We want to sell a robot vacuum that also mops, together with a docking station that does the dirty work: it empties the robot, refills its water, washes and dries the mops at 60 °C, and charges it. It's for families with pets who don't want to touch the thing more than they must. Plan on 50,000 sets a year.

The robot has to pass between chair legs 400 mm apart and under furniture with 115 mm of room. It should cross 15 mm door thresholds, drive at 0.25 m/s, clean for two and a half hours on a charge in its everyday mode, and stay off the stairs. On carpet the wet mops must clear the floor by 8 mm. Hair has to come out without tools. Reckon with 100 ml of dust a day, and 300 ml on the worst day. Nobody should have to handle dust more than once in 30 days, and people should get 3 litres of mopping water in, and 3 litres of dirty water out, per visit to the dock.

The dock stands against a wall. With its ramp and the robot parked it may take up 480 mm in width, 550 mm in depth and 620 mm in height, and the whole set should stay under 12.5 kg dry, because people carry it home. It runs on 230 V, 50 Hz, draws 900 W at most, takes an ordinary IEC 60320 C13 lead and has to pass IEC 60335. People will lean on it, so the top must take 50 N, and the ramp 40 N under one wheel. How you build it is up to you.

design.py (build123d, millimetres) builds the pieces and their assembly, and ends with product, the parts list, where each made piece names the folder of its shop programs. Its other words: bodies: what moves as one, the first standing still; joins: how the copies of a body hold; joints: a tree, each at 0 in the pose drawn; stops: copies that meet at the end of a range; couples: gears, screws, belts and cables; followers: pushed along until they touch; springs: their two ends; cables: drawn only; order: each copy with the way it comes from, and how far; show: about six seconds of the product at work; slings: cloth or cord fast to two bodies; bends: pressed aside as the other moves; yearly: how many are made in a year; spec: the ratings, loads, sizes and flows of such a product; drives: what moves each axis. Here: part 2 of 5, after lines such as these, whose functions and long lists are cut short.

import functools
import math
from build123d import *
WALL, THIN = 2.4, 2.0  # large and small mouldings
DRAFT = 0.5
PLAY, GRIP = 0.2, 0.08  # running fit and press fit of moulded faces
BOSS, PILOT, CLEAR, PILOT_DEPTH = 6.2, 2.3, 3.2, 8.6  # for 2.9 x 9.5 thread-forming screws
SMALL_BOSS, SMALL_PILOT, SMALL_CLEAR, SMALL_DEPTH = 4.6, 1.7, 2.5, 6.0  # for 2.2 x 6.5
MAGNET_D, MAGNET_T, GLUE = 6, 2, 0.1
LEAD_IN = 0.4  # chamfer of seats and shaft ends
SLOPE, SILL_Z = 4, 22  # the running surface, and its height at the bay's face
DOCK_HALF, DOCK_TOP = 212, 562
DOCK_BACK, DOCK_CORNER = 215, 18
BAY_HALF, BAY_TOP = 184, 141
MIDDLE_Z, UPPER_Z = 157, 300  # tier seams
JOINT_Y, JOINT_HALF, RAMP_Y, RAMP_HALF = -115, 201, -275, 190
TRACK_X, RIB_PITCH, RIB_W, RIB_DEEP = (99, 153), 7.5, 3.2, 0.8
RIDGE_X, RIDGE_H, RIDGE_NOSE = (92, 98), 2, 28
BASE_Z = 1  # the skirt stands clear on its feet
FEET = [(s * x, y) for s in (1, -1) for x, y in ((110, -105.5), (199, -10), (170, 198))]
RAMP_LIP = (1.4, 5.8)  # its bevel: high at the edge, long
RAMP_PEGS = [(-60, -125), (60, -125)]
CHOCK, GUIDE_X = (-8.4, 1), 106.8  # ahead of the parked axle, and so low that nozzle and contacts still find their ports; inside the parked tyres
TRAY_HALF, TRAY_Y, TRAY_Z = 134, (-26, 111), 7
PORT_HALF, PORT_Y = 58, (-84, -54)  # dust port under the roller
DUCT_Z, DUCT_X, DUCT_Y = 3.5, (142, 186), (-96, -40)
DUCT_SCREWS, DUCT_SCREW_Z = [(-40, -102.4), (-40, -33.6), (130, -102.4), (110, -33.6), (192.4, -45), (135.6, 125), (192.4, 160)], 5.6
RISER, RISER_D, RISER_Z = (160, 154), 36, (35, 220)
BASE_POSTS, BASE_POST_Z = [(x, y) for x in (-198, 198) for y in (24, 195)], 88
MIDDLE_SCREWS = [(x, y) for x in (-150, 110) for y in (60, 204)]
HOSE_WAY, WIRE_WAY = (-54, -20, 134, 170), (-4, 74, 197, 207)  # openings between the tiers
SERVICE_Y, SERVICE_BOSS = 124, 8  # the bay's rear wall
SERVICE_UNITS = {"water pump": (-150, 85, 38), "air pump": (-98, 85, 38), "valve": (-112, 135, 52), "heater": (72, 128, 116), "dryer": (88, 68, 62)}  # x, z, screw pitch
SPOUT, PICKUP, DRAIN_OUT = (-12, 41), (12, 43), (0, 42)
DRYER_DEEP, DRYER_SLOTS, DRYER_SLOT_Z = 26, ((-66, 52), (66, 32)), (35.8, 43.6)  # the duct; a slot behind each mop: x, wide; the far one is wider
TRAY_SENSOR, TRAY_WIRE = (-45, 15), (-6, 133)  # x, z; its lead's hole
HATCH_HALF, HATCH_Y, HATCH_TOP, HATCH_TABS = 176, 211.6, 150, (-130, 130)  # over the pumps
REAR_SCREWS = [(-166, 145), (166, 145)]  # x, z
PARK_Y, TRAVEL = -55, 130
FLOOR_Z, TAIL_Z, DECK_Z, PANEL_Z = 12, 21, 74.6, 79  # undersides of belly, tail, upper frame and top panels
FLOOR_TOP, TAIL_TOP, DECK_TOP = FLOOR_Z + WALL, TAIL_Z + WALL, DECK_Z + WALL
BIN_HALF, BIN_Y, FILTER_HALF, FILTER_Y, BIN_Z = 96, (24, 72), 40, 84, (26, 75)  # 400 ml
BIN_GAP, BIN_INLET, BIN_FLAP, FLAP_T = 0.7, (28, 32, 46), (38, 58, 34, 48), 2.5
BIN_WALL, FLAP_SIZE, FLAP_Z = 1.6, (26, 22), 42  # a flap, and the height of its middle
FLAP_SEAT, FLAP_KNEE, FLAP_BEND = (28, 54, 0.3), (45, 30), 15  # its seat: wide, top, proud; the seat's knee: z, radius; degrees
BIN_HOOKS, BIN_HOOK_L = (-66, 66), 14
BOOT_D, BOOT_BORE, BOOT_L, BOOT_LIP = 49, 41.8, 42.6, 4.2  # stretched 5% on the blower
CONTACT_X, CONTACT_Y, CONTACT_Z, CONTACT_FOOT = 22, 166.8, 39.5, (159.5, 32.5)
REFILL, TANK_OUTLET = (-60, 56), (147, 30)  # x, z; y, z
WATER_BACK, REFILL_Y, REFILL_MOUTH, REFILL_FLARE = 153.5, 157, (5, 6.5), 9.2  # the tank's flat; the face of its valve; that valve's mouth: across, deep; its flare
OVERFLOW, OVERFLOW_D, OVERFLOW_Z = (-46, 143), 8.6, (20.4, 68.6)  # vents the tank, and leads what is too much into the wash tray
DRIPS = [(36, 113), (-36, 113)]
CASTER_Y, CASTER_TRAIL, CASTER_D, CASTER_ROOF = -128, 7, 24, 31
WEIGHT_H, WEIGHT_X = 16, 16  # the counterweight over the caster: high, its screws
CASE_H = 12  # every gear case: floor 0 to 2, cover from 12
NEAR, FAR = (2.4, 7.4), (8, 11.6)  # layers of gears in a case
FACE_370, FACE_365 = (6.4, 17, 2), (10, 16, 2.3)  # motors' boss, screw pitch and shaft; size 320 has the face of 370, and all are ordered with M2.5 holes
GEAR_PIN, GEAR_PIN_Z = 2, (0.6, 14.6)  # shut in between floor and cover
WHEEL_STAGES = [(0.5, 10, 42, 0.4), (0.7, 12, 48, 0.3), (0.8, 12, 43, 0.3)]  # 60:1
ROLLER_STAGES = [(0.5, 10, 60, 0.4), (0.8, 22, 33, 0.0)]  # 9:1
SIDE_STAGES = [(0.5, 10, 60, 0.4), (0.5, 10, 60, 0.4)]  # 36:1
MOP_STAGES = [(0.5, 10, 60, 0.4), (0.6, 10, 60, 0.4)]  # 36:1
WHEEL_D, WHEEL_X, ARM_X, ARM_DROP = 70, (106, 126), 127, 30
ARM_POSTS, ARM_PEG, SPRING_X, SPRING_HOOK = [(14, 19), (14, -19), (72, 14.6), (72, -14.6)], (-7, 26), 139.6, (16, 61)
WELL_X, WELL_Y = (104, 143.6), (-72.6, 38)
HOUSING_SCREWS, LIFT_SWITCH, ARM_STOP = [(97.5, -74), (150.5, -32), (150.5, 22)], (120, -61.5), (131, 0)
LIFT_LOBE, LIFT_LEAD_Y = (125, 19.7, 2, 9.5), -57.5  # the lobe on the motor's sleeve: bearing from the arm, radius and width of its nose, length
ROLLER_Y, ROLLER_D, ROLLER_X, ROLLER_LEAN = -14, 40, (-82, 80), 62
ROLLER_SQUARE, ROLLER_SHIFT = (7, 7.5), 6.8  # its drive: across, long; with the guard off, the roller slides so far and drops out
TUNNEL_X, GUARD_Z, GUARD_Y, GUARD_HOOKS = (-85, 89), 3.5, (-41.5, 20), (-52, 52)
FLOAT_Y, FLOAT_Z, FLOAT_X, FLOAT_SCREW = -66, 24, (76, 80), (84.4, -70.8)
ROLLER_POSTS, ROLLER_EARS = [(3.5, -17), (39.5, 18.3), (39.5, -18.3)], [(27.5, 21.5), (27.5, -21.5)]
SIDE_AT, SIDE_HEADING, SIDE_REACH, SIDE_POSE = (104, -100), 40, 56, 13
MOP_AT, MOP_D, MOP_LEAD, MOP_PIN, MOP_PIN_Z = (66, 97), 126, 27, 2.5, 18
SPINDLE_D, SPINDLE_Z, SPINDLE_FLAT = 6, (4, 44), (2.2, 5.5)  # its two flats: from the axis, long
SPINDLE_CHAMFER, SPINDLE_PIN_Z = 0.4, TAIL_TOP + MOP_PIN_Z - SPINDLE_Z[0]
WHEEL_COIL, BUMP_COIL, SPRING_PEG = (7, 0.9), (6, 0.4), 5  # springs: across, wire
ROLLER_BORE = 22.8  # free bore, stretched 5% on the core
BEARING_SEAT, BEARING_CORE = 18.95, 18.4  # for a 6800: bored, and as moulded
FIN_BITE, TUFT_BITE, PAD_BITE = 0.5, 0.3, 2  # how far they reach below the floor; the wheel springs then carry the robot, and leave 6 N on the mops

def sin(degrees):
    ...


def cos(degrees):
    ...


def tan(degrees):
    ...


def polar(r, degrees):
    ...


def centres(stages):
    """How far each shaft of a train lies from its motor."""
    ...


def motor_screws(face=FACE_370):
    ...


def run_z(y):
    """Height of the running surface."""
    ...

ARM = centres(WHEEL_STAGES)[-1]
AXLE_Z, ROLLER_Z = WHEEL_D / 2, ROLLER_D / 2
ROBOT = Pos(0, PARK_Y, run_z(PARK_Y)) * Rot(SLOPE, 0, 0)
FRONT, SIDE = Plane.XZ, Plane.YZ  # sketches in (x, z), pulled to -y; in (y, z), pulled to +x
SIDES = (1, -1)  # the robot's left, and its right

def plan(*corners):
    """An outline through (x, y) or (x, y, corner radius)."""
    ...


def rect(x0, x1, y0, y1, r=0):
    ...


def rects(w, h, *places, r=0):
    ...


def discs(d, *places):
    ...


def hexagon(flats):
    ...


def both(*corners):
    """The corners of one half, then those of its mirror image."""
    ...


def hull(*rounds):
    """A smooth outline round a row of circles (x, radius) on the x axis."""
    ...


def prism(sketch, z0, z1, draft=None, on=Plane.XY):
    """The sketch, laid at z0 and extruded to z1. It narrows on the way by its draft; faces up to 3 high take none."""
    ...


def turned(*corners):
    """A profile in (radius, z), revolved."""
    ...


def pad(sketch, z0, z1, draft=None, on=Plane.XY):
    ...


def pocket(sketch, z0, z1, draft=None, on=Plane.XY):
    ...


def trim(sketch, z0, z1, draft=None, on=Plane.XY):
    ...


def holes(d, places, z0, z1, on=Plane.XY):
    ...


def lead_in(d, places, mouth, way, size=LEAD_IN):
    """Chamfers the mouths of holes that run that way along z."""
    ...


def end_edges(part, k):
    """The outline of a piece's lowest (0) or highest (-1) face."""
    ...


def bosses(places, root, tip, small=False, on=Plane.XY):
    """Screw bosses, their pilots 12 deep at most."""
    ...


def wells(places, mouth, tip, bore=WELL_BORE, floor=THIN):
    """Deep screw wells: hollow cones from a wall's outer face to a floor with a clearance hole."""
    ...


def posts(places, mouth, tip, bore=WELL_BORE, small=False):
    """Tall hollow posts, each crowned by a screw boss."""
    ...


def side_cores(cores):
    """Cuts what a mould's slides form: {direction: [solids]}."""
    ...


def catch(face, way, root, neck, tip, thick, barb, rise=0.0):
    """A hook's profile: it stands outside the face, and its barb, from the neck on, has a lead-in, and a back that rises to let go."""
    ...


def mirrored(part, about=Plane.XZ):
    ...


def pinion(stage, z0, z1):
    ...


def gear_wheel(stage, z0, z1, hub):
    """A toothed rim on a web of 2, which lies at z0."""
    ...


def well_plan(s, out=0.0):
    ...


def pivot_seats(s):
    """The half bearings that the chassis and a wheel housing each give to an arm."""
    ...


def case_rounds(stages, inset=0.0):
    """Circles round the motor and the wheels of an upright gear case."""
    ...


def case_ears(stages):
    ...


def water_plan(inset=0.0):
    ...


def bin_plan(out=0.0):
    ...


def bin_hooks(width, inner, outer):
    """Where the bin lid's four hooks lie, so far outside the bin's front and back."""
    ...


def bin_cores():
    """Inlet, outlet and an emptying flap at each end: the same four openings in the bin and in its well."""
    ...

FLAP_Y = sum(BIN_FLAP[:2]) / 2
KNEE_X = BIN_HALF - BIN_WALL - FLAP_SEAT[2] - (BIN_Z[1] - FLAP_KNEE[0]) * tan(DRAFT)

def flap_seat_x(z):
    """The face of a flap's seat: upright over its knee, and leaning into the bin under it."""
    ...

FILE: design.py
def make_bin(cored=True):
    (wide, top, proud), (knee, radius), floor = FLAP_SEAT, FLAP_KNEE, BIN_Z[0] + BIN_WALL
    in_wall, thick = KNEE_X + BIN_WALL / 2, BIN_WALL + proud
    with BuildPart() as box:
        pad(bin_plan(), BIN_Z[1], BIN_Z[0])
        pad(bin_hooks(10, -1, 0.9), BIN_Z[1], BIN_Z[1] - BIN_HOOK_L)  # beads for the lid's hooks
        pocket(bin_plan(-BIN_WALL), BIN_Z[1], floor)
        for s in SIDES:  # the flaps' seats, hollowed from below
            seat = plan((s * in_wall, top), (s * flap_seat_x(top), top), (s * KNEE_X, knee, radius), (s * flap_seat_x(floor), floor), (s * in_wall, floor))
            add(prism(seat, -BIN_Y[0], -BIN_Y[1], 0, FRONT) & prism(rects(2 * BIN_HALF, wide, (0, FLAP_Y)), floor, BIN_Z[1]))
            hollow = plan((s * (flap_seat_x(BIN_Z[0]) + thick), BIN_Z[0]), (s * BIN_HALF, knee + 1), (s * BIN_HALF, BIN_Z[0]))
            add(prism(hollow, -BIN_Y[0], -BIN_Y[1], 0, FRONT) & prism(rects(2 * BIN_HALF, wide - 2 * BIN_WALL, (0, FLAP_Y)), *BIN_Z), mode=Mode.SUBTRACT)
        pad(rects(4.4, 1.8, *[(s * (FILTER_HALF - 3), BIN_Y[1] - 0.8) for s in SIDES]), BIN_Z[0] + 1, BIN_Z[1] - 3)  # rails of the filter
        if cored:
            side_cores(bin_cores())
    return box.part


def make_bin_lid():
    grips = [(s * 19, 46) for s in SIDES]
    with BuildPart() as lid:
        pad(bin_plan() + bin_hooks(16, -1, 2.8), 0, 1.6)
        pad(bin_plan(-1.7) - bin_plan(-3), 0, -2.5)
        for y, way in zip(BIN_Y, (-1, 1)):  # hooks, by which the lid carries the bin; each barb lies under a window
            add(prism(catch(y + way, way, 0, -BIN_HOOK_L, -BIN_HOOK_L - 4.5, 1.7, 0.9), -90, 90, 0, SIDE) & prism(bin_hooks(10, -5, 5), 0, -20))
        pocket(bin_hooks(11, -0.3, 1.35), 1.6, -BIN_HOOK_L, 1)
        pad(rects(25, 29, *grips, r=8), 0, -10.6)  # finger pockets
        pocket(rects(22, 26, *grips, r=6.5), 1.6, -9)
    return lid.part


def make_bin_flap():
    """Glued along its top edge. Its seat bends it, so that it presses itself shut while the robot cleans; it lets air in when the dock sucks the bin empty."""
    with BuildPart() as flap:
        pad(rects(*FLAP_SIZE, r=2), 0, FLAP_T)
    return flap.part


def frame_gasket(w, h, land, t, r):
    with BuildPart() as gasket:
        pad(rects(w + 2 * land, h + 2 * land, r=r + land) - rects(w, h, r=r), 0, t, 0)
    return gasket.part


def make_inlet_gasket():
    return frame_gasket(2 * BIN_INLET[0], BIN_INLET[2] - BIN_INLET[1], 4, 1, 3)


def make_outlet_gasket():
    return frame_gasket(32, 32, 4, 1, 8)


MOUTH = (28, 28, 41, ROLLER_Y + 23.6)  # the brush housing's outlet: half width, z from, z to, its face's y


BELLOWS_Y = (MOUTH[3] - 0.1, BIN_Y[0] - BIN_GAP - THIN + 0.4)
FOLD, BELLOWS_WALL = (10, 6), (1.9, 1.6)  # along x and along z; the fold's flanks come out 0.8 to 1.2 thick


def bellows_form(out=(0, 0)):
    """The bellows' bore, or what lies so far outside it: a collar, one deep fold that climbs from the mouth to the bin's inlet, and a collar."""
    y0, y1 = BELLOWS_Y
    crest = [a + b for a, b in zip(FOLD, out)]
    rows = [(y0, 0, out), (y0 + 1.2, 0, out), ((y0 + y1) / 2, 0.5, crest), (y1 - 1.2, 1, out), (y1, 1, out)]
    section = lambda share, wide, high: rect(-MOUTH[0] - wide, MOUTH[0] + wide, MOUTH[1] + share * (BIN_INLET[1] - MOUTH[1]) - high,
                                             MOUTH[2] + share * (BIN_INLET[2] - MOUTH[2]) + high, 3 + high)
    return Solid.make_loft([(FRONT.offset(-y) * section(share, *grown)).wire() for y, share, grown in rows], ruled=True)


def make_bellows():
    """Soft EPDM, 30 Shore A, bonded to the brush housing and, through the open bin well, to that well's wall. Its fold takes up the 7.5 mm that the deck floats."""
    half, z0, z1 = BIN_INLET
    with BuildPart() as bellows:
        add(bellows_form(BELLOWS_WALL))
        pad(rect(-half - 5, half + 5, z0 - 5, z1 + 5, 8), -BELLOWS_Y[1], 1.2 - BELLOWS_Y[1], 0, FRONT)  # flange
        add(bellows_form(), mode=Mode.SUBTRACT)
    return bellows.part


def make_blower_boot():
    """z = 0 seals on the bin well."""
    with BuildPart() as boot:
        add(turned((16, 0), (BOOT_D / 2, 0), (BOOT_D / 2, BOOT_L), (BOOT_BORE / 2, BOOT_L), (BOOT_BORE / 2, BOOT_LIP), (16, BOOT_LIP)))
    return boot.part


WATER_Z = (TAIL_TOP, DECK_Z - THIN)


def water_tank_cores():
    return {"+Y": [prism(discs(7.7, REFILL), -148, -200, 0, FRONT)], "+X": [prism(discs(5 + GLUE, TANK_OUTLET), -41, 0, 0, SIDE)]}


def make_water_tank(cored=True):
    with BuildPart() as tank:
        pad(water_plan(), WATER_Z[0], WATER_Z[1], -DRAFT)
        pocket(water_plan(1.6), WATER_Z[0] + 1.6, WATER_Z[1], -DRAFT)
        pad(discs(OVERFLOW_D, OVERFLOW), WATER_Z[0], OVERFLOW_Z[0])  # overflow: a spigot through the chassis, and a standpipe
        pad(discs(OVERFLOW_D - 0.6, OVERFLOW), WATER_Z[0] + 1.6, OVERFLOW_Z[1])
        pocket(discs(5.2, OVERFLOW), *OVERFLOW_Z)
        if cored:
            side_cores(water_tank_cores())
    return tank.part


def make_water_tank_lid():
    with BuildPart() as lid:
        pad(water_plan(-0.4), 0, THIN)
        pad(water_plan(1.3) - water_plan(2.6), 0, -2)
    return lid.part


# ================================================================ robot: wheel modules; a case's z = 0 is its floor, and its motor is the origin
def gear_case(outline, inside, screws):
    walls = outline + discs(SMALL_BOSS, *screws) if screws else outline
    pad(walls, 0, THIN)
    pad(walls - inside, THIN, CASE_H, 1)
    if screws:
        pocket(discs(SMALL_PILOT + 0.1, *screws), CASE_H, CASE_H - SMALL_DEPTH, 1)


def motor_seat(z, face=FACE_370):
    holes(face[0] + PLAY, [(0, 0)], z, z + THIN)
    holes(2.8, motor_screws(face), z, z + THIN)


def pin_places(stages):
    return [(x, 0) for x in centres(stages)[1:-1]]


def pin_seats(stages):
    holes(GEAR_PIN - 0.03, pin_places(stages), GEAR_PIN_Z[0], THIN)


def pin_caps(stages):
    pad(discs(4.8, *pin_places(stages)), CASE_H + THIN, GEAR_PIN_Z[1] + 1.2)
    holes(GEAR_PIN - 0.03, pin_places(stages), CASE_H, GEAR_PIN_Z[1] + 0.1)
    lead_in(GEAR_PIN, pin_places(stages), CASE_H, 1, 0.3)


def arm_plan(inset=0.0):
    return hull((0, 15.5 - inset), (centres(WHEEL_STAGES)[2], 20.5 - inset), (ARM, 20.5 - inset))


@functools.cache
def make_left_arm_case(seat=BEARING_SEAT):
    sleeve = ARM_X - WELL_X[0]
    with BuildPart() as case:
        gear_case(arm_plan(), arm_plan(THIN), ARM_POSTS)
        lug = plan((-12, 6), (5, 12), (ARM_PEG[0] + 3.2, ARM_PEG[1] + 3.5, 2.5), (ARM_PEG[0] - 3.8, ARM_PEG[1] + 3.5, 2.5))  # for the spring
        pad(lug, 0, THIN)
        pad(lug - arm_plan(1), THIN, 3, 1)
        pad(discs(SPRING_PEG, ARM_PEG), 3, WELL_X[1] - ARM_X - 0.5)  # ends so near the housing that the spring's eye stays on
        pad(Pos(*ARM_PEG) * Rot(0, 0, -50) * rect(0, 14.4, -1.1, 1.1), 3, 8, 1)  # gusset against the spring's pull
        pad(discs(30.9), 0, 0.4 - sleeve, 0.8)  # sleeve round the motor: the arm's inner journal
        pad(discs(29), 0.4 - sleeve, 0.2 - sleeve - WALL, 1)
        bearing, reach, wide, long = LIFT_LOBE  # it presses the lift switch in the last quarter of the drop
        lobe = Rot(0, 0, bearing) * hull((15, wide / 2 + 0.3), (reach, wide / 2))
        pad(lobe - arm_plan(1), 0, THIN)
        pad(lobe, 0, -long)
        pocket(discs(24.7), 0, -sleeve - WALL, -0.8)
        motor_seat(0)
        pad(discs(24, (ARM, 0)), 0, -5, 1)  # seat of the 6800 bearing
        pocket(discs(seat, (ARM, 0)), -5, 0, DRAFT * (seat < BEARING_SEAT))
        lead_in(BEARING_SEAT, [(ARM, 0)], -5, 1)
        pocket(discs(15.5, (ARM, 0)), 0, THIN, -2)
        pin_seats(WHEEL_STAGES)
    return case.part


def make_right_arm_case(seat=BEARING_SEAT):
    return mirrored(make_left_arm_case(seat))


def make_arm_cover():
    shoulder = WELL_X[1] - ARM_X - 0.2
    with BuildPart() as cover:
        pad(arm_plan() + discs(SMALL_BOSS + 0.6, *ARM_POSTS), CASE_H, CASE_H + THIN)
        pad(arm_plan(THIN + 0.1) - arm_plan(THIN + 1.3) & rect(-20, 8, -20, 20), CASE_H, CASE_H - 1.5)  # pilot
        pad(discs(11), CASE_H + THIN, shoulder)
        pad(discs(8), shoulder, shoulder + 2.8)  # the arm's outer journal
        pocket(discs(4.6), CASE_H, shoulder + 1)
        pin_caps(WHEEL_STAGES)
        holes(8 + PLAY, [(ARM, 0)], CASE_H, CASE_H + THIN)
        lead_in(8 + PLAY, [(ARM, 0)], CASE_H, 1)
        holes(SMALL_CLEAR, ARM_POSTS, CASE_H, CASE_H + THIN)
    return cover.part


def compound_gear(driven, driving, wheel_near):
    """A wheel and the next stage's pinion in one, on a 2 mm pin."""
    low, high = THIN + PLAY, CASE_H - PLAY
    with BuildPart() as gear:
        if wheel_near:
            gear_wheel(driven, 6, NEAR[0], 6)
            pinion(driving, 6, FAR[1])
        else:
            gear_wheel(driven, *FAR, 6)
            pinion(driving, NEAR[0], FAR[0])
        if driving[0] * driving[1] > 14:
            pocket(discs(driving[0] * (driving[1] - 2.5) - 3.6) - discs(6), FAR[1], 6)
        pad(discs(3.9), low, high, 0)
        holes(GEAR_PIN + PLAY, [(0, 0)], low, high)
    return gear.part


def make_wheel_first_gear():
    return compound_gear(*WHEEL_STAGES[:2], True)


def make_wheel_second_gear():
    return compound_gear(*WHEEL_STAGES[1:], False)


HUB_Z = (-5, -12)  # the hexagon that carries a wheel


def make_wheel_output_gear():
    with BuildPart() as gear:
        gear_wheel(WHEEL_STAGES[2], *NEAR, 12)
        pad(discs(12), NEAR[0], 0)  # shoulder on the bearing's inner ring
        pad(discs(10 + GRIP / 2), 0, HUB_Z[0], 0)
        chamfer(end_edges(gear, 0), 0.3)
        pad(hexagon(8), *HUB_Z)
        pad(discs(8), CASE_H + THIN, NEAR[1], -DRAFT)
        chamfer(end_edges(gear, 0) + end_edges(gear, -1), 0.3)
        pocket(discs(5.2), CASE_H + THIN, -2.5)
        holes(PILOT, [(0, 0)], HUB_Z[1], -2.5)
    return gear.part


TYRE_Z, RIM_D = (WHEEL_X[0] - ARM_X, WHEEL_X[1] - ARM_X), 60


def wheel_rim():
    return prism(discs(RIM_D), TYRE_Z[0] + 1.5, TYRE_Z[1], 0.8)


def make_wheel_hub():
    web = HUB_Z[1] - 0.2
    with BuildPart() as hub:
        add(wheel_rim())
        pad(discs(RIM_D + 3), TYRE_Z[0], TYRE_Z[0] + 1.5)
        pocket(discs(RIM_D - 4.4), TYRE_Z[1], web, 1.5)
        pocket(discs(RIM_D - 4), TYRE_Z[0], web - THIN, 1.5)
        pad(discs(12.6), HUB_Z[0], web, -1)
        pad(Sketch([(Rot(0, 0, 60 * k) * rect(6, RIM_D / 2 - 1.5, -0.7, 0.7)).face() for k in range(6)]), web, web + 3, 1)
        pocket(hexagon(8.1), HUB_Z[0], web)
        pocket(hexagon(8.1 + 2 * LEAD_IN), HUB_Z[0], HUB_Z[0] - 2 * LEAD_IN, 45)
        holes(CLEAR, [(0, 0)], web - THIN, web)
    return hub.part


def make_tyre():
    """Moulded on to its hub: two staggered rows of tread blocks, each side of a rib."""
    middle = sum(TYRE_Z) / 2
    with BuildPart() as tyre:
        pad(discs(WHEEL_D - 4), TYRE_Z[0] + 1.5, TYRE_Z[1], 0)
        add(wheel_rim(), mode=Mode.SUBTRACT)
        pad(discs(WHEEL_D) - discs(WHEEL_D - 5), middle - 1, middle + 1)
        for z0, z1, turn in ((middle - 1, TYRE_Z[0] + 1.5, 0), (middle + 1, TYRE_Z[1], 9)):
            blocks = Sketch([(Rot(0, 0, turn + 18 * k) * plan((32, -2.4), (36, -2.1), (36, 2.1), (32, 2.4))).face() for k in range(20)])
            pad(blocks & discs(WHEEL_D - 0.1), z0, z1, 0)
    return tyre.part


def lift_switch_z():
    return AXLE_Z + 20.5 + 6.1  # its holes: at full drop, the arm's lobe holds the lever between switching and its stop


@functools.cache
def make_left_wheel_housing():
    roof = DECK_Z - 0.4 - THIN
    with BuildPart() as housing:
        pad(well_plan(1, THIN), AXLE_Z, roof + THIN)
        pocket(well_plan(1), AXLE_Z, roof)
        ears = Sketch([(discs(8, (x, y)) + rect(*sorted((x, x + math.copysign(9, 120 - x))), y - 4, y + 4)).face() for x, y in HOUSING_SCREWS])
        pad(ears - well_plan(1, 1), AXLE_Z, AXLE_Z + THIN)
        holes(CLEAR, HOUSING_SCREWS, AXLE_Z, AXLE_Z + THIN)
        add(pivot_seats(1), mode=Mode.SUBTRACT)
        pad(rects(7, WALL, ARM_STOP), roof, AXLE_Z + 20.5)  # the arm's upper stop
        pad(rects(9.4, 16.4, LIFT_SWITCH), roof, lift_switch_z() - 3)  # pocket of the lift switch
        pocket(rects(5.8 + GLUE, 12.8 + GLUE, LIFT_SWITCH), lift_switch_z() - 3, lift_switch_z() + 1.5, 0)
        pocket(rects(4.4, 11.6, LIFT_SWITCH), lift_switch_z() + 1.5, roof + THIN)
        pocket(rect(WELL_X[0] - 3, LIFT_SWITCH[0], LIFT_LEAD_Y - 1.2, LIFT_LEAD_Y + 1.2), roof + THIN, roof + 0.9)  # groove for its leads
        # the spring is hooked in through a slot in the roof; its post stands on a shelf, and ends so near the frame that the eye stays on
        post, shelf, half = SPRING_HOOK[0] + SPRING_PEG / 2, SPRING_HOOK[1] - 1, WHEEL_COIL[0] / 2
        pocket(rect(SPRING_X - half - 0.2, SPRING_X + half + 0.1, -ARM - 12, WELL_Y[1] - 1, 1), roof, roof + THIN, -DRAFT)
        pad(rect(SPRING_X - half + 0.4, WELL_X[1] + 0.5, post - 2.3, post + 8), shelf, shelf - WALL)
        pocket(rect(SPRING_X, WELL_X[1] - 0.1, post - 2.3, post + 8), shelf, roof + THIN, -DRAFT)
        pad(discs(SPRING_PEG, (SPRING_X, post)), shelf - WALL, roof + THIN)
    return housing.part


def make_right_wheel_housing():
    return mirrored(make_left_wheel_housing(), Plane.YZ)


def caster_cores():
    """The axle's seats, open below. In each cheek a finger between two slits narrows the mouth, and lets wheel and axle snap out by hand."""
    y, z, half, root = CASTER_TRAIL, CASTER_D / 2, 1.5 + PLAY / 2, 25
    mouth = plan((y - half, -1), (y + half, -1), (y + half, z + half, 1.5), (y - half, z + half, 1.5), (y - half, z - 0.9), (y - 0.9, z - 1.5), (y - half, z - 4))
    slits = rect(y - 2.3, y - 1.3, z - 0.5, root, 0.4) + rect(y - 5.8, y - 4.8, -1, root, 0.4)
    return {"+X": [prism(mouth + slits, -12, 40, 0, SIDE)]}


def make_caster_fork(cored=True):
    top = CASTER_ROOF - 0.4
    with BuildPart() as fork:
        pad(discs(41), top, top - WALL)
        pad(discs(14), top, CASTER_ROOF)  # thrust face
        pad(discs(8.1), CASTER_ROOF, 45.2)
        cheek = plan((-17.3, top - 1), (-17, FLOOR_Z + 0.6, 2), (CASTER_TRAIL - 4, 3.6, 8), (CASTER_TRAIL + 5, 3.6, 4), (16, top - 1))  # a ski, which lifts the wheel on to a threshold
        add(prism(cheek, -12, 12, 0, SIDE) & prism(rects(3.2, 44, (9, 0), (-9, 0)), top - 1, 0))
        holes(PILOT, [(0, 0)], 45.2, top)
        if cored:
            side_cores(caster_cores())
    return fork.part


def make_counterweight():
    """Keeps the centre of mass 10 mm ahead of the axle with a full tank, wet mops and a full bin; without it the robot rocks back as it speeds up."""
    with BuildPart() as weight:
        pad(rect(-32, 32, -13, 23, 4), 0, WEIGHT_H, 0)
        holes(14, [(0, 0)], 0, WEIGHT_H)
        holes(7, [(s * WEIGHT_X, 0) for s in SIDES], 0, WEIGHT_H)
    return weight.part


def make_caster_wheel():
    r = CASTER_D / 2
    with BuildPart() as wheel:
        add(turned((1.47, 0), (1.49, -7), (3.6, -7), (3.7, -1.2), (r - 3.2, -1.2), (r - 3, -6.5), (r - 0.8, -6.5, 1), (r, 0), (r - 0.8, 6.5, 1), (r - 3, 6.5),
                   (r - 3.2, 1.2), (3.7, 1.2), (3.6, 7), (1.49, 7)))  # pressed on its axle, which turns in the fork
    return wheel.part


# ================================================================ robot: floating brush deck
ROLLER_CASE = Plane((TUNNEL_X[0], ROLLER_Y, ROLLER_Z), (0, cos(ROLLER_LEAN), -sin(ROLLER_LEAN)), (-1, 0, 0)).location * Pos(-centres(ROLLER_STAGES)[-1], 0)
HOOK_Z, APRON = (17, 19.5), (-54, 8.4)


def tunnel_profile(half, top):
    return plan((ROLLER_Y - half - 0.4, GUARD_Z), (ROLLER_Y + half + 0.4, GUARD_Z), (ROLLER_Y + half, top, half - 1), (ROLLER_Y - half, top, half - 1))


def roller_ear_places():
    return [tuple((ROLLER_CASE * Pos(*p)).position)[1:] for p in ROLLER_EARS]


def brush_housing_cores():
    catches = rects(9, HOOK_Z[1] - HOOK_Z[0] + 0.4, *[(x, sum(HOOK_Z) / 2 + 0.1) for x in GUARD_HOOKS])
    pivot = discs(3, (FLOAT_Y, FLOAT_Z))
    return {"+Y": [prism(rect(-MOUTH[0], MOUTH[0], *MOUTH[1:3], 3), -ROLLER_Y, -60, -DRAFT, FRONT), prism(catches, -ROLLER_Y - 22.9, -60, 0, FRONT)],
            "-Y": [prism(catches, -ROLLER_Y + 22.9, 100, 0, FRONT)],
            "+X": [prism(pivot, FLOAT_X[0] - 1, 120, 0, SIDE)],
            "-X": [prism(pivot, -FLOAT_X[0] + 1, -120, 0, SIDE), prism(rect(-75, 16, 0, 48), TUNNEL_X[0], -120, 0, SIDE),
                   prism(discs(SMALL_PILOT, *roller_ear_places()), TUNNEL_X[0] + 5.5, -120, 0, SIDE)]}


def make_brush_housing(cored=True):
    top = ROLLER_Z + 23.5
    x0, x1 = TUNNEL_X
    with BuildPart() as housing:
        pad(tunnel_profile(23.5, top), x0 - 2, x1 + 2, 0, SIDE)
        trim(rect(x0 - 0.6, x1, -50, 20), GUARD_Z, 50)
        pad(rect(-MOUTH[0] - THIN, MOUTH[0] + THIN, ROLLER_Y, MOUTH[3] + 0.5), GUARD_Z, top + 0.3)  # mouth
        for y, z in roller_ear_places():  # pads for the gear case's screws
            pad(rect(x0 - 0.6, x0 + 7, y - 2.4, y + 2.4), GUARD_Z, z + 2.4)
        arm = plan((-36.5, GUARD_Z), (-41.5, GUARD_Z), (-41.8, 17), (FLOAT_Y + 8, 17), (FLOAT_Y - 4.5, FLOAT_Z - 4.5, 3),
                   (FLOAT_Y - 4.5, FLOAT_Z + 4.5, 3), (-33, 30))
        add(prism(arm, -90, 90, 0, SIDE) & prism(rects(FLOAT_X[1] - FLOAT_X[0], 80, *[(s * sum(FLOAT_X) / 2, -50) for s in SIDES]), GUARD_Z, 40))
        add(prism(tunnel_profile(21.5, top - THIN), x0, x1, 0, SIDE) & prism(rect(x0 + THIN + 0.2, x1 - THIN, -50, 20), GUARD_Z, 50), mode=Mode.SUBTRACT)
        for x, half in ((x0, 8.1), (x1, 5.1)):  # slots for the roller's ends
            pocket(plan((ROLLER_Y - half - 0.2, GUARD_Z - 1), (ROLLER_Y + half + 0.2, GUARD_Z - 1), (ROLLER_Y + half, ROLLER_Z + half, half - 0.1),
                        (ROLLER_Y - half, ROLLER_Z + half, half - 0.1)), x - 4, x + 4, 0, SIDE)
        if cored:
            side_cores(brush_housing_cores())
    return housing.part


def make_brush_guard():
    under = GUARD_Z - THIN
    with BuildPart() as guard:
        pad(rect(TUNNEL_X[0], TUNNEL_X[1] + 2, *GUARD_Y, 3) - rect(ROLLER_X[0] + 1, ROLLER_X[1] - 1, ROLLER_Y - 13.5, ROLLER_Y + 13.5, 2), under, GUARD_Z)
        apron = plan((GUARD_Y[0], under), (GUARD_Y[0], GUARD_Z), (APRON[0], APRON[1] + THIN), APRON)  # lifts the deck over thresholds, and gives a finger hold
        add(prism(apron, -90, 90, 0, SIDE) & prism(rect(*ROLLER_X, APRON[0] + 0.2, 0), 12, under))
        pocket(plan((GUARD_Y[1] - 4, under), (GUARD_Y[1] + 1, under), (GUARD_Y[1] + 1, under + 1.2)), -100, 100, 0, SIDE)
        pad(rect(TUNNEL_X[1] + 0.15, TUNNEL_X[1] + 2, ROLLER_Y - 5, ROLLER_Y + 5), GUARD_Z, GUARD_Z + 8)  # keeps the roller's bearing in, and so its square in the gear
        for s in SIDES:  # four catches, each barb over a window in the plate; their sloped backs let go at about 14 N each
            hook = catch(ROLLER_Y + s * 23.9, s, GUARD_Z, HOOK_Z[0] - 0.25, HOOK_Z[1] + 1.5, 1.9, 0.8, 0.7)
            add(prism(hook, -70, 70, 0, SIDE) & prism(rects(8, 70, *[(x, ROLLER_Y) for x in GUARD_HOOKS]), GUARD_Z, 30))
            pocket(rects(10, 1.8, *[(x, ROLLER_Y + s * 23.4) for x in GUARD_HOOKS]), under, HOOK_Z[0] - 0.25, 1)
    return guard.part


ROLLER_L = ROLLER_X[1] - ROLLER_X[0]


def make_roller_core():
    """z = 0 is the driven end."""
    across, long = ROLLER_SQUARE
    with BuildPart() as core:
        pad(discs(24), ROLLER_L - THIN, 0)
        pocket(discs(20), ROLLER_L - THIN, THIN)
        pad(rects(across, across, r=1), 0, -long)
        chamfer(end_edges(core, 0), 0.6)
        pocket(discs(3.4), THIN, THIN - long)
    return core.part


def make_roller_fins():
    """Six twisted rubber fins on a sleeve."""
    fins = discs(27)
    for k in range(6):
        fins += Rot(0, 0, 60 * k) * plan((12, -1.3), (ROLLER_Z + FIN_BITE, -0.6), (ROLLER_Z + FIN_BITE, 0.6), (12, 1.3))
    with BuildPart() as sleeve:
        add(Solid.extrude_linear_with_rotation(fins.face(), (0, 0, 0), (0, 0, ROLLER_L - THIN), 50))
        pocket(discs(ROLLER_BORE), ROLLER_L - THIN, 0)
    return sleeve.part


def make_roller_cap():
    with BuildPart() as cap:
        pad(discs(30), -THIN, 0)
        pad(discs(20.04) - discs(16.6), -THIN, -8)
        pad(discs(6), 0, 8)
        pocket(discs(2.4), -THIN, 6, 0)
    return cap.part


def make_roller_bearing():
    """A sleeve, whose plate stands in the housing's end slot; z = 0 faces the roller."""
    foot, end = GUARD_Z - ROLLER_Z, TUNNEL_X[1] - ROLLER_X[1] - PLAY
    with BuildPart() as block:
        pad(discs(9.8), end - THIN, 0)
        pad(plan((-5, foot), (5, foot), (5, 5, 5), (-5, 5, 5)), end - THIN, end)
        pocket(discs(6 + PLAY), end, 0, -DRAFT)
    return block.part


def roller_case_plan(inset=0.0):
    return hull(*zip(centres(ROLLER_STAGES), (15 - inset, 18 - inset, 16.4 - inset)))


def make_roller_gear_case():
    out = [(centres(ROLLER_STAGES)[-1], 0)]
    with BuildPart() as case:
        gear_case(roller_case_plan(), roller_case_plan(THIN), ROLLER_POSTS)
        pad(rect(ROLLER_EARS[0][0] - 2.8, ROLLER_EARS[0][0] + 2.8, -24.3, 24.3, 2.7), 0, THIN)
        holes(SMALL_CLEAR, ROLLER_EARS, 0, THIN)
        pad(discs(16, *out), 0, -THIN)  # pilot in the housing's slot
        pocket(discs(12 + PLAY, *out), THIN, -THIN, -1)
        pin_seats(ROLLER_STAGES)
        motor_seat(0, FACE_365)
    return case.part


def make_roller_gear_cover():
    with BuildPart() as cover:
        pad(roller_case_plan() + discs(SMALL_BOSS + 0.6, *ROLLER_POSTS), CASE_H, CASE_H + THIN)
        pad(roller_case_plan(THIN + 0.1) - roller_case_plan(THIN + 1.3) & rect(-20, 8, -20, 20), CASE_H, CASE_H - 1.5)
        pin_caps(ROLLER_STAGES)
        holes(4 + PLAY, [(centres(ROLLER_STAGES)[-1], 0)], CASE_H, CASE_H + THIN)
        holes(SMALL_CLEAR, ROLLER_POSTS, CASE_H, CASE_H + THIN)
    return cover.part


def make_roller_first_gear():
    return compound_gear(*ROLLER_STAGES, True)


def make_roller_output_gear():
    with BuildPart() as gear:
        gear_wheel(ROLLER_STAGES[1], FAR[1], 6.6, 11)
        pad(discs(13), FAR[1], THIN + PLAY, 1)
        pad(discs(12), THIN + PLAY, -THIN, 1)
        pad(discs(7), FAR[1], CASE_H - PLAY)
        pad(discs(4), FAR[1], CASE_H + THIN)
        pocket(rects(ROLLER_SQUARE[0], ROLLER_SQUARE[0], r=1), 9.4, -THIN, -DRAFT)
        pocket(rects(ROLLER_SQUARE[0], ROLLER_SQUARE[0], r=1), LEAD_IN - THIN, -THIN, -45)
    return gear.part


# ================================================================ robot: side brushes and mops
def upright_case(stages, journal):
    """A gear case whose ears slip over two bosses of the chassis; its cover carries the motor."""
    ears = case_ears(stages)
    gear_case(hull(*case_rounds(stages)), hull(*case_rounds(stages, THIN)), [])
    pad(rect(ears[0][0] - 4.8, ears[1][0] + 4.8, -4.8, 4.8, 4.7), 0, THIN)
    holes(BOSS + PLAY, ears, 0, THIN)
    pin_seats(stages)
    pocket(discs(journal + PLAY, (centres(stages)[-1], 0)), 0, THIN, -1)


def upright_cover(stages, journal):
    ears = case_ears(stages)
    with BuildPart() as cover:
        pad(hull(*case_rounds(stages)) + rect(ears[0][0] - 4, ears[1][0] + 4, -4, 4, 3.9), CASE_H, CASE_H + THIN)
        pad(hull(*case_rounds(stages, THIN + 0.1)) - hull(*case_rounds(stages, THIN + 1.3)) & rect(-20, -4, -20, 20), CASE_H, CASE_H - 1.5)
        holes(CLEAR, ears, CASE_H, CASE_H + THIN)
        pin_caps(stages)
        holes(journal + PLAY, [(centres(stages)[-1], 0)], CASE_H, CASE_H + THIN)
        motor_seat(CASE_H)
    return cover.part


def make_side_gear_case():
    out = (centres(SIDE_STAGES)[-1], 0)
    with BuildPart() as case:
        upright_case(SIDE_STAGES, 8)
        pad(discs(12, out) - discs(8 + PLAY, out), 0, -WALL, 1)
    return case.part


def make_side_gear_cover():
    return upright_cover(SIDE_STAGES, 3.6)


def make_side_first_gear():
    return compound_gear(*SIDE_STAGES, False)


SIDE_HEX = (-4.4, -9)


def make_side_output_gear():
    with BuildPart() as gear:
        gear_wheel(SIDE_STAGES[1], *NEAR, 7)
        pad(discs(11), NEAR[0], THIN + PLAY)
        pad(discs(8), THIN + PLAY, SIDE_HEX[0])
        pad(hexagon(5.5), *SIDE_HEX)
        pad(discs(3.6), NEAR[1], CASE_H + THIN)
        holes(SMALL_PILOT, [(0, 0)], SIDE_HEX[1], NEAR[0] + 2)  # cores the shaft
        holes(4 - GRIP / 2, [(0, 0)], SIDE_HEX[1], SIDE_HEX[1] + MAGNET_T)  # for the magnet that holds the brush: pressed in, since glue doesn't hold on acetal
    return gear.part


def make_side_brush_hub():
    seat = SIDE_HEX[1]
    arms = lambda r0, r1, half: Sketch([(Rot(0, 0, 120 * k) * rect(r0, r1, -half, half)).face() for k in range(3)])
    with BuildPart() as hub:
        pad(discs(20) + arms(8, 30, 2.4), seat - 1.5, seat + 1.5)
        pad(discs(10), seat + 1.5, -WALL - PLAY)
        pocket(discs(8 + PLAY), SIDE_HEX[0], -WALL)
        pocket(hexagon(5.6), SIDE_HEX[0], seat)
        pocket(arms(18, 31, 1.1), seat + 1.5, seat - 0.3)  # beds of the tufts
        pad(discs(8), seat - 1.5, seat - MAGNET_T - 1)
        holes(4 + GLUE, [(0, 0)], seat, seat - MAGNET_T)
    return hub.part


def make_tuft():
    bed, floor = SIDE_HEX[1] - 0.3, -TUFT_BITE - FLOOR_TOP
    with BuildPart() as tuft:
        pad(plan((18, bed), (31, bed), (SIDE_REACH - 0.4, floor), (SIDE_REACH, floor + 1.4), (31.4, bed + 1.8), (18, bed + 1.8)), -1.1, 1.1, 0, FRONT)
    return tuft.part

def make_mop_gear_case():
    with BuildPart() as case:
        upright_case(MOP_STAGES, 10)
    return case.part


def make_mop_gear_cover():
    return upright_cover(MOP_STAGES, 17)


def make_mop_first_gear():
    return compound_gear(*MOP_STAGES, True)


CAM_R = (6.5, 8.5)
CAM_CLIFF = math.degrees(math.asin(MOP_PIN / 2 / CAM_R[0]))  # the pin lies so far from the step that drives it
CAM_GAP = MOP_PIN / 2 * math.hypot(1, MOP_LEAD / (2 * math.pi * CAM_R[0])) + 0.05
MOP_TURN = 180 - 2 * CAM_CLIFF


def helical_ramps(z, reach):
    """Two half turns of the lift's helix, z above the pin's middle, and all that lies within reach above or below them."""
    start = MOP_PIN_Z + z - MOP_LEAD * CAM_CLIFF / 360
    ramp = Face.make_surface_from_curves(*[Edge.make_helix(MOP_LEAD, MOP_LEAD / 2, r, (0, 0, start)) for r in (CAM_R[0] - 1, CAM_R[1] + 1)])
    return [Solid.extrude(ramp, (0, 0, reach)).rotate(Axis.Z, a - CAM_CLIFF) for a in (0, 180)]


@functools.cache
def make_left_mop_gear():
    with BuildPart() as gear:
        pad(discs(2 * CAM_R[1]) - discs(2 * CAM_R[0]), FAR[1], 30, 0.8)
        for ramp in helical_ramps(-CAM_GAP, 20):
            add(ramp, mode=Mode.SUBTRACT)
        gear_wheel(MOP_STAGES[1], FAR[1], 6.6, 9)
        pad(discs(11.3), FAR[1], THIN + PLAY, 1)
        pad(discs(10), THIN + PLAY, PLAY)
        pad(discs(20) - discs(16), FAR[1], CASE_H - PLAY)
        pocket(discs(SPINDLE_D + PLAY), FAR[1] / 2, 0, -0.8)
        pocket(discs(SPINDLE_D + PLAY), FAR[1] / 2, FAR[1], -0.8)
    return gear.part


def make_right_mop_gear():
    return mirrored(make_left_mop_gear())


@functools.cache
def make_left_cam_cap():
    foot, roof = CASE_H + THIN + 0.4, 33
    with BuildPart() as cap:
        pad(discs(2 * CAM_R[1] + 1) - discs(2 * CAM_R[0]), roof, foot)
        for ramp in helical_ramps(CAM_GAP, -20):
            add(ramp, mode=Mode.SUBTRACT)
        pad(discs(2 * CAM_R[1] + 3.2), roof, roof + 1.6)
        add(prism(discs(2 * CAM_R[1] + 3.2), roof, foot, -DRAFT) - prism(discs(2 * CAM_R[1] + 0.02), FAR[1], roof, 0.8))  # sleeve, welded on the gear's tube
    return cap.part


def make_right_cam_cap():
    return mirrored(make_left_cam_cap())


def make_mop_spindle():
    length = SPINDLE_Z[1] - SPINDLE_Z[0]
    with BuildPart() as spindle:
        Cylinder(SPINDLE_D / 2, length, align=(Align.CENTER, Align.CENTER, Align.MIN))
        chamfer(spindle.edges().filter_by(GeomType.CIRCLE), SPINDLE_CHAMFER)
        pocket(discs(8) - rects(2 * SPINDLE_FLAT[0], 9), 0, SPINDLE_FLAT[1], 0)
        holes(MOP_PIN, [(0, SPINDLE_PIN_Z)], -4, 4, SIDE)
    return spindle.part


PAD_T, DISC_HUB_Z = 4, 8.2


def make_mop_disc():
    seat, top = SPINDLE_Z[0], PAD_T + THIN
    drip = math.dist(DRIPS[0], MOP_AT)
    with BuildPart() as disc:
        pad(discs(MOP_D - 6), PAD_T, top)
        pad(discs(30) - discs(27), PAD_T, 2.2)  # centres the pad
        pad(discs(10), PAD_T, 1)
        pad(discs(11), top, DISC_HUB_Z)
        pad((discs(2 * drip + 11) - discs(2 * drip + 8)) + (discs(2 * drip - 8) - discs(2 * drip - 11)) + (discs(MOP_D - 8) - discs(MOP_D - 11)),
            top, top + 1.6)  # water trough, rim
        holes(4, [polar(drip, a) for a in range(0, 360, 30)], PAD_T, top)
        pocket(discs(SPINDLE_D + 0.15) & rects(2 * SPINDLE_FLAT[0] + 0.15, 9), DISC_HUB_Z, seat, 0)
        holes(4 + GLUE, [(0, 0)], seat, seat - MAGNET_T)
    return disc.part


def make_mop_pad():
    with BuildPart() as cloth:
        pad(discs(MOP_D) - discs(30.4), 0, PAD_T + PAD_BITE, 0)
    return cloth.part


# ================================================================ dock: base, ramp and bay
def under_run(depth=0.0):
    """All that lies so far below the running surface."""
    return ROBOT * Solid.make_box(600, 700, 100, Plane((-300, -300, -100 - depth)))


def base_plan(inset=0.0):
    return both((JOINT_HALF - inset, JOINT_Y + inset), (DOCK_HALF - inset, 0), (DOCK_HALF - inset, DOCK_BACK - inset, DOCK_CORNER - inset))


def duct_plan(out=0.0):
    (x0, x1), (y0, y1), end = DUCT_X, DUCT_Y, RISER[1] + 22
    return plan((-PORT_HALF - 4 - out, y0 - out, 6 + out), (x1 + out, y0 - out, 30 + out), (x1 + out, end + out, 12 + out), (x0 - out, end + out, 12 + out),
                (x0 - out, y1 + out, 8 - out), (-PORT_HALF - 4 - out, y1 + out, 6 + out))


def tray_plan(inset=0.0):
    return rect(inset - TRAY_HALF, TRAY_HALF - inset, TRAY_Y[0] + inset, TRAY_Y[1] - inset, 30 - inset)


def tracks(y0, y1, nose):
    """The grooves of the two wheel tracks, and the guide ridge inside each, from y0 to y1."""
    first = math.ceil((y0 + RIB_W) / RIB_PITCH)
    ys = [k * RIB_PITCH for k in range(first, int((y1 - RIB_W) // RIB_PITCH) + 1)]
    along = lambda y: (y - PARK_Y) / cos(SLOPE)
    groove = prism(rects(TRACK_X[1] - TRACK_X[0], RIB_W + 1), 0.3, -RIB_DEEP, 35)
    add([ROBOT * Pos(s * sum(TRACK_X) / 2, along(y)) * groove for s in SIDES for y in ys], mode=Mode.SUBTRACT)
    start, end = (along(y0) + 4, along(y1) - 0.3) if nose else (along(y0) + 0.3, along(y0) + 14)
    for s in SIDES:
        x0, x1 = s * RIDGE_X[0], s * RIDGE_X[1]
        add(ROBOT * prism(plan((x1, start), (x1, end), (x0, end), (x0, start + RIDGE_NOSE * nose), *[(x1 - s * 2.6, start)] * nose), -0.3, RIDGE_H, 15))


def make_dock_base():
    grid = Sketch([rect(-211, DUCT_X[0] - 1, y - 0.8, y + 0.8).face() for y in (140, 180)]) + rects(1.6, 140, (-165, 70), (-100, 143), (0, 143),
            (100, 143)) - tray_plan(-1) + rect(-205, -64, -56, -54.4)
    with BuildPart() as base:
        add(prism(base_plan(), BASE_Z, 40) & under_run())
        add(prism(base_plan(WALL), BASE_Z, 40) & under_run(WALL), mode=Mode.SUBTRACT)
        add(prism(grid & base_plan(1), BASE_Z + 3, 40, -DRAFT) & under_run(1))  # ribs
        add(prism(duct_plan(THIN) - duct_plan(), DUCT_Z, 40, -DRAFT) & under_run(1))  # walls of the dust duct
        for x, y in DUCT_SCREWS:
            bosses([(x, y)], run_z(y) - WALL, DUCT_SCREW_Z, small=True)
        add(prism(discs(10, *FEET) - discs(6.4, *FEET), 2, 40, -DRAFT) & under_run(1))
        add(prism(tray_plan(-WALL), 32, TRAY_Z - WALL) & under_run(1))  # pit of the wash tray
        pocket(tray_plan(), 32, TRAY_Z)
        pocket(rect(-PORT_HALF, PORT_HALF, *PORT_Y, 5), 20, 12)
        pocket(discs(6, TRAY_WIRE), 34, 26)
        add(prism(discs(RISER_D + 4.4, RISER), 45, 25, -DRAFT) - under_run(1))  # socket of the riser
        holes(RISER_D + 0.1, [RISER], 45, RISER_Z[0])
        pocket(discs(RISER_D - 4, RISER), RISER_Z[0], 25)
        sill = run_z(SERVICE_Y + WALL)
        pad(rects(340, 1.6, (0, SERVICE_Y - 0.9), (0, SERVICE_Y + WALL + 0.9)), sill - 0.6, sill + 2.4)  # groove of the service panel
        for y in {p[1] for p in BASE_POSTS}:
            posts([p for p in BASE_POSTS if p[1] == y], run_z(y) - WALL - 0.5, BASE_POST_Z, 6.4)
        pad(Sketch([rect(x - 8, x + 8, y - 6, JOINT_Y + 1, 0.5).face() for x, y in RAMP_PEGS]), BASE_Z, BASE_Z + WALL)  # tongues for the ramp
        pad(discs(4.4, *RAMP_PEGS), BASE_Z + WALL, 9.5, 0)
        tracks(JOINT_Y, PARK_Y - 30, False)
        y, high = CHOCK
        for s in SIDES:  # chocks keep the robot on its contacts, and guides centre it on the refill nozzle
            ridge = plan((y + 0.4, -0.3), (y, high), (y - 1.6, high), (y - 12, -0.3))
            add(ROBOT * (prism(ridge, -140, 140, 0, SIDE) & prism(rect(*sorted((s * (GUIDE_X + 3), s * WHEEL_X[1])), -40, 0), -0.3, high, 15)))
            guide = [(RIDGE_X[1], -52), (GUIDE_X + 0.4, -22), (GUIDE_X + 0.4, 14)]
            add(ROBOT * prism(plan(*[(s * a, b) for a, b in guide], *[(s * (a - 3), b) for a, b in guide[::-1]]), -1, RIDGE_H, 8))
        pocket(rects(21, 3.1, *[(x, HATCH_Y - 1.45) for x in HATCH_TABS]), 38, 33)  # for the service hatch's tabs
    return base.part


def make_duct_cover():
    """It unscrews, to clear a blockage; the suction draws it tight."""
    with BuildPart() as cover:
        pad(duct_plan(THIN) + discs(13, *DUCT_SCREWS), DUCT_Z - THIN, DUCT_Z)
        pad(discs(8.2, *DUCT_SCREWS), DUCT_Z, DUCT_SCREW_Z)
        holes(5, DUCT_SCREWS, DUCT_Z - THIN, DUCT_SCREW_Z - THIN)
        holes(SMALL_CLEAR, DUCT_SCREWS, DUCT_SCREW_Z - THIN, DUCT_SCREW_Z)
        pad(duct_plan(-0.1) - duct_plan(-1.3), DUCT_Z, DUCT_Z + 1.5)
    return cover.part


def make_port_seal():
    return frame_gasket(ROLLER_L, PORT_Y[1] - PORT_Y[0], 5, 2.2, 5)


def make_ramp():
    outline = lambda inset: both((RAMP_HALF - inset, RAMP_Y + inset, 10 - inset), (JOINT_HALF - inset, JOINT_Y - 0.3 - inset))
    with BuildPart() as ramp:
        add(prism(outline(0), 0, 20) & under_run())
        add(prism(outline(WALL), 0, 20) & under_run(WALL), mode=Mode.SUBTRACT)
        add(prism(rects(1.4, 139, *[(x, -185.6) for x in (-160, -138, -116, -74, -37, 0, 37, 74, 116, 138, 160)]), 0, 20, -DRAFT) & under_run(1))  # ribs
        high, long = RAMP_LIP  # a solid, bevelled lip
        add(prism(outline(1) & rect(-200, 200, RAMP_Y, RAMP_Y + long + 1), 0, 5, -DRAFT) & under_run(1))
        pocket(plan((RAMP_Y - 1, high - 0.3), (RAMP_Y + long, run_z(RAMP_Y + long)), (RAMP_Y + long, 9), (RAMP_Y - 1, 9)), -200, 200, 0, SIDE)
        pocket(rects(17, 8, *[(x, JOINT_Y - 1) for x, _ in RAMP_PEGS]), 0, BASE_Z + WALL + 0.2)
        add(prism(discs(8.4, *RAMP_PEGS), BASE_Z + WALL, 20, -DRAFT) & under_run(1))
        holes(4.4 + PLAY, RAMP_PEGS, BASE_Z + WALL, 10.4)
        tracks(RAMP_Y + 2, JOINT_Y - 0.3, True)
    return ramp.part


def make_wash_tray():
    spokes = Sketch([(Pos(s * MOP_AT[0], PARK_Y + MOP_AT[1]) * Rot(0, 0, 90 + 120 * k) * rect(16, 58, -0.9, 0.9)).face() for s in SIDES for k in range(3)])
    across = PARK_Y + MOP_AT[1]
    channel = lambda half: rect(-116 - half, 116 + half, across - half, across + half, half - 1) + rect(SPOUT[0] - half, SPOUT[0] + half, across,
            TRAY_Y[1] - 6.6 + half)
    with BuildPart() as tray:
        add(prism(tray_plan(0.5), 32, TRAY_Z) & under_run(0.4))
        pocket(tray_plan(0.5 + THIN), 32, TRAY_Z + THIN)
        add(prism(spokes, TRAY_Z + THIN, 32) & under_run(0.05))  # scrubbing ribs
        add(prism(channel(5.2), TRAY_Z + THIN, 32) & under_run(0.05))  # a raised channel leads the spout's water under both pads
        add(prism(channel(3.2), 32, TRAY_Z) - under_run(3), mode=Mode.SUBTRACT)
        add(prism(channel(3.2), TRAY_Z, 32) & under_run(3 + THIN), mode=Mode.SUBTRACT)
    return tray.part


def box_plan(half, front, inset=0.0):
    return both((half - inset, front + inset), (half - inset, DOCK_BACK - DOCK_HALF + half - inset, DOCK_CORNER - inset))


def ways():
    """Openings for the riser, the hoses and the wires, in both plates between the bay and the middle tier."""
    return discs(RISER_D + 1, RISER) + rect(*HOSE_WAY, 6) + rect(*WIRE_WAY, 4)


def bay_cores():
    return {"+Y": [prism(discs(PILOT, *REAR_SCREWS), PILOT_DEPTH - HATCH_Y, -280, 0, FRONT)]}


def make_bay_housing(cored=True):
    ceiling = MIDDLE_Z - WALL
    with BuildPart() as housing:
        pad(box_plan(DOCK_HALF, 0), SILL_Z - 1, MIDDLE_Z)
        pocket(box_plan(DOCK_HALF, 0, WALL), SILL_Z - 1, ceiling)
        pad(Sketch([rect(*sorted((s * (BAY_HALF - 0.2), s * (BAY_HALF + 3.6))), 1.4, SERVICE_Y + 7).face() for s in SIDES]), ceiling, SILL_Z - 1)  # sides of the bay
        add(prism(both((BAY_HALF + 1.06, SILL_Z - 5), (BAY_HALF - 0.02, BAY_TOP)), 1, -4, 0, FRONT), mode=Mode.SUBTRACT)
        pocket(hatch_outline(0.3, 20), -DOCK_BACK + 5, -DOCK_BACK - 1, 0, FRONT)
        pad(Sketch([rect(x - BOSS / 2, x + BOSS / 2, HATCH_Y - 10, HATCH_Y + 0.05).face() for x, _ in REAR_SCREWS]), ceiling, REAR_SCREWS[0][1] - 3.4)
        pocket(rects(2.6, 6.4, *[(x, HATCH_Y - 5) for x, _ in REAR_SCREWS]), MIDDLE_Z, REAR_SCREWS[0][1] + 3.2)  # cores these blocks
        add(under_run(), mode=Mode.SUBTRACT)
        pad(rects(340, 1.6, (0, SERVICE_Y - 0.9), (0, SERVICE_Y + WALL + 0.9)), ceiling, ceiling - 3)
        wells(BASE_POSTS, MIDDLE_Z, BASE_POST_Z)
        pad(discs(BOSS, *MIDDLE_SCREWS), ceiling, MIDDLE_Z - 11)
        holes(PILOT, MIDDLE_SCREWS, MIDDLE_Z, MIDDLE_Z - PILOT_DEPTH)
        pocket(ways(), ceiling, MIDDLE_Z)
        if cored:
            side_cores(bay_cores())
    return housing.part


def hatch_outline(out, foot):
    return both((HATCH_HALF + out + (HATCH_TOP - foot) * tan(DRAFT), foot), (HATCH_HALF + out, HATCH_TOP + out))


def make_service_hatch():
    foot, inside, outside = run_z(HATCH_Y + WALL) + 0.1, -HATCH_Y, -HATCH_Y - WALL
    x, z, _ = SERVICE_UNITS["dryer"]
    with BuildPart() as hatch:
        pad(hatch_outline(0, foot), inside, outside, 1, FRONT)
        pad(rects(20, 12, *[(a, foot + 2) for a in HATCH_TABS]), inside, inside + THIN, 1, FRONT)
        pocket(rects(4, 40, *[(x + 8 * k, z) for k in range(-4, 5)], r=1.8), inside, outside, 0, FRONT)  # air for the dryer
        holes(CLEAR, REAR_SCREWS, inside, outside, FRONT)
    return hatch.part


def on_robot(x, y, z):
    return tuple((ROBOT * Pos(x, y, z)).position)


CONTACT_AT, NOZZLE_AT = on_robot(CONTACT_X, CONTACT_Y, CONTACT_Z), on_robot(REFILL[0], REFILL_Y, REFILL[1])
CONTACT_FLANGE, CONTACT_L = SERVICE_Y - CONTACT_AT[1], 26  # from its tip
NOZZLE_FLANGE, MOUNT_Y = SERVICE_Y - NOZZLE_AT[1], SERVICE_Y + WALL + 3
UNIT_SCREWS = {name: [(x + s * pitch / 2, z) for s in SIDES] for name, (x, z, pitch) in SERVICE_UNITS.items()}
UNIT_Y = {name: SERVICE_Y + WALL + SERVICE_BOSS + DRYER_DEEP * (name == "dryer") for name in SERVICE_UNITS}


def make_service_panel():
    front, back = -SERVICE_Y, -SERVICE_Y - WALL
    mounts = [(CONTACT_X, CONTACT_AT[2]), (-CONTACT_X, CONTACT_AT[2]), (0, CONTACT_AT[2]), (NOZZLE_AT[0], NOZZLE_AT[2])]
    z0, z1 = DRYER_SLOT_Z
    louvre = plan((-back, z1), (-back, z1 + 1), (SERVICE_Y, z1 + 1), (SERVICE_Y - 8, z1 - 3.4), (SERVICE_Y - 8, z1 - 5.6))
    slots = lambda inset, top: Sketch([rect(x - wide / 2 + inset, x + wide / 2 - inset, z0, top).face() for x, wide in DRYER_SLOTS])
    with BuildPart() as panel:
        pad(rect(0.5 - BAY_HALF, BAY_HALF - 0.5, run_z(SERVICE_Y + WALL), MIDDLE_Z - WALL - 0.1), front, back, 0, FRONT)
        bosses([p for name, pair in UNIT_SCREWS.items() if name != "dryer" for p in pair], back, back - SERVICE_BOSS, on=FRONT)
        pad(discs(13, *mounts), back, -MOUNT_Y, 1, FRONT)
        pocket(discs(8 + GLUE, *mounts[:3]) + discs(7.6, mounts[3]), front, -MOUNT_Y, -1, FRONT)
        pad(discs(7, SPOUT), front, front + 20, DRAFT, FRONT)  # wash spout, and its hose nipple
        pad(discs(5.6, SPOUT), back, back - 10, DRAFT, FRONT)
        pocket(discs(4, SPOUT), front + 20, back - 10, 0.8, FRONT)
        holes(7.4, [PICKUP, DRAIN_OUT], front, back, FRONT)
        pocket(slots(0, z1), front, back, 0, FRONT)  # drying air, which a louvre turns down into the tray
        add(prism(louvre, -100, 100, 0, SIDE) & prism(slots(1.2, z1 + 2), back, front + 9, DRAFT, FRONT))
    return panel.part


def make_dryer_duct():
    """Welded behind the service panel: from the fan down to one slot, and over the hoses to the other."""
    front, back = -SERVICE_Y - WALL, -SERVICE_Y - WALL - DRYER_DEEP
    x, z, _ = SERVICE_UNITS["dryer"]
    foot, arch, neck = DRYER_SLOT_Z[0] - THIN - 0.2, 48, 61
    corners = [(-96, foot, 1, 1), (-22, foot, -1, 1), (-22, arch, -1, 1), (22, arch, 1, 1), (22, foot, 1, 1), (x + 36, foot, -1, 1), (x + 36, z + 28, -1, -1),
               (x - 36, z + 28, 1, -1), (x - 36, neck, 1, -1), (-78, neck, 1, -1), (-78, 51.5, 1, -1), (-96, 51.5, 1, -1)]  # each with its way inward
    outline = lambda inset: plan(*[(a + i * inset, b + j * inset, 1.5) for a, b, i, j in corners])
    with BuildPart() as duct:
        pad(outline(0), front, back, DRAFT, FRONT)
        pocket(outline(THIN), front, back + THIN, DRAFT, FRONT)
        bosses(UNIT_SCREWS["dryer"], back, back - SERVICE_BOSS, on=FRONT)
        holes(44, [(x, z)], back + THIN, back, FRONT)
    return duct.part


# ================================================================ dock: middle tier
MIDDLE_FLOOR = MIDDLE_Z + WALL
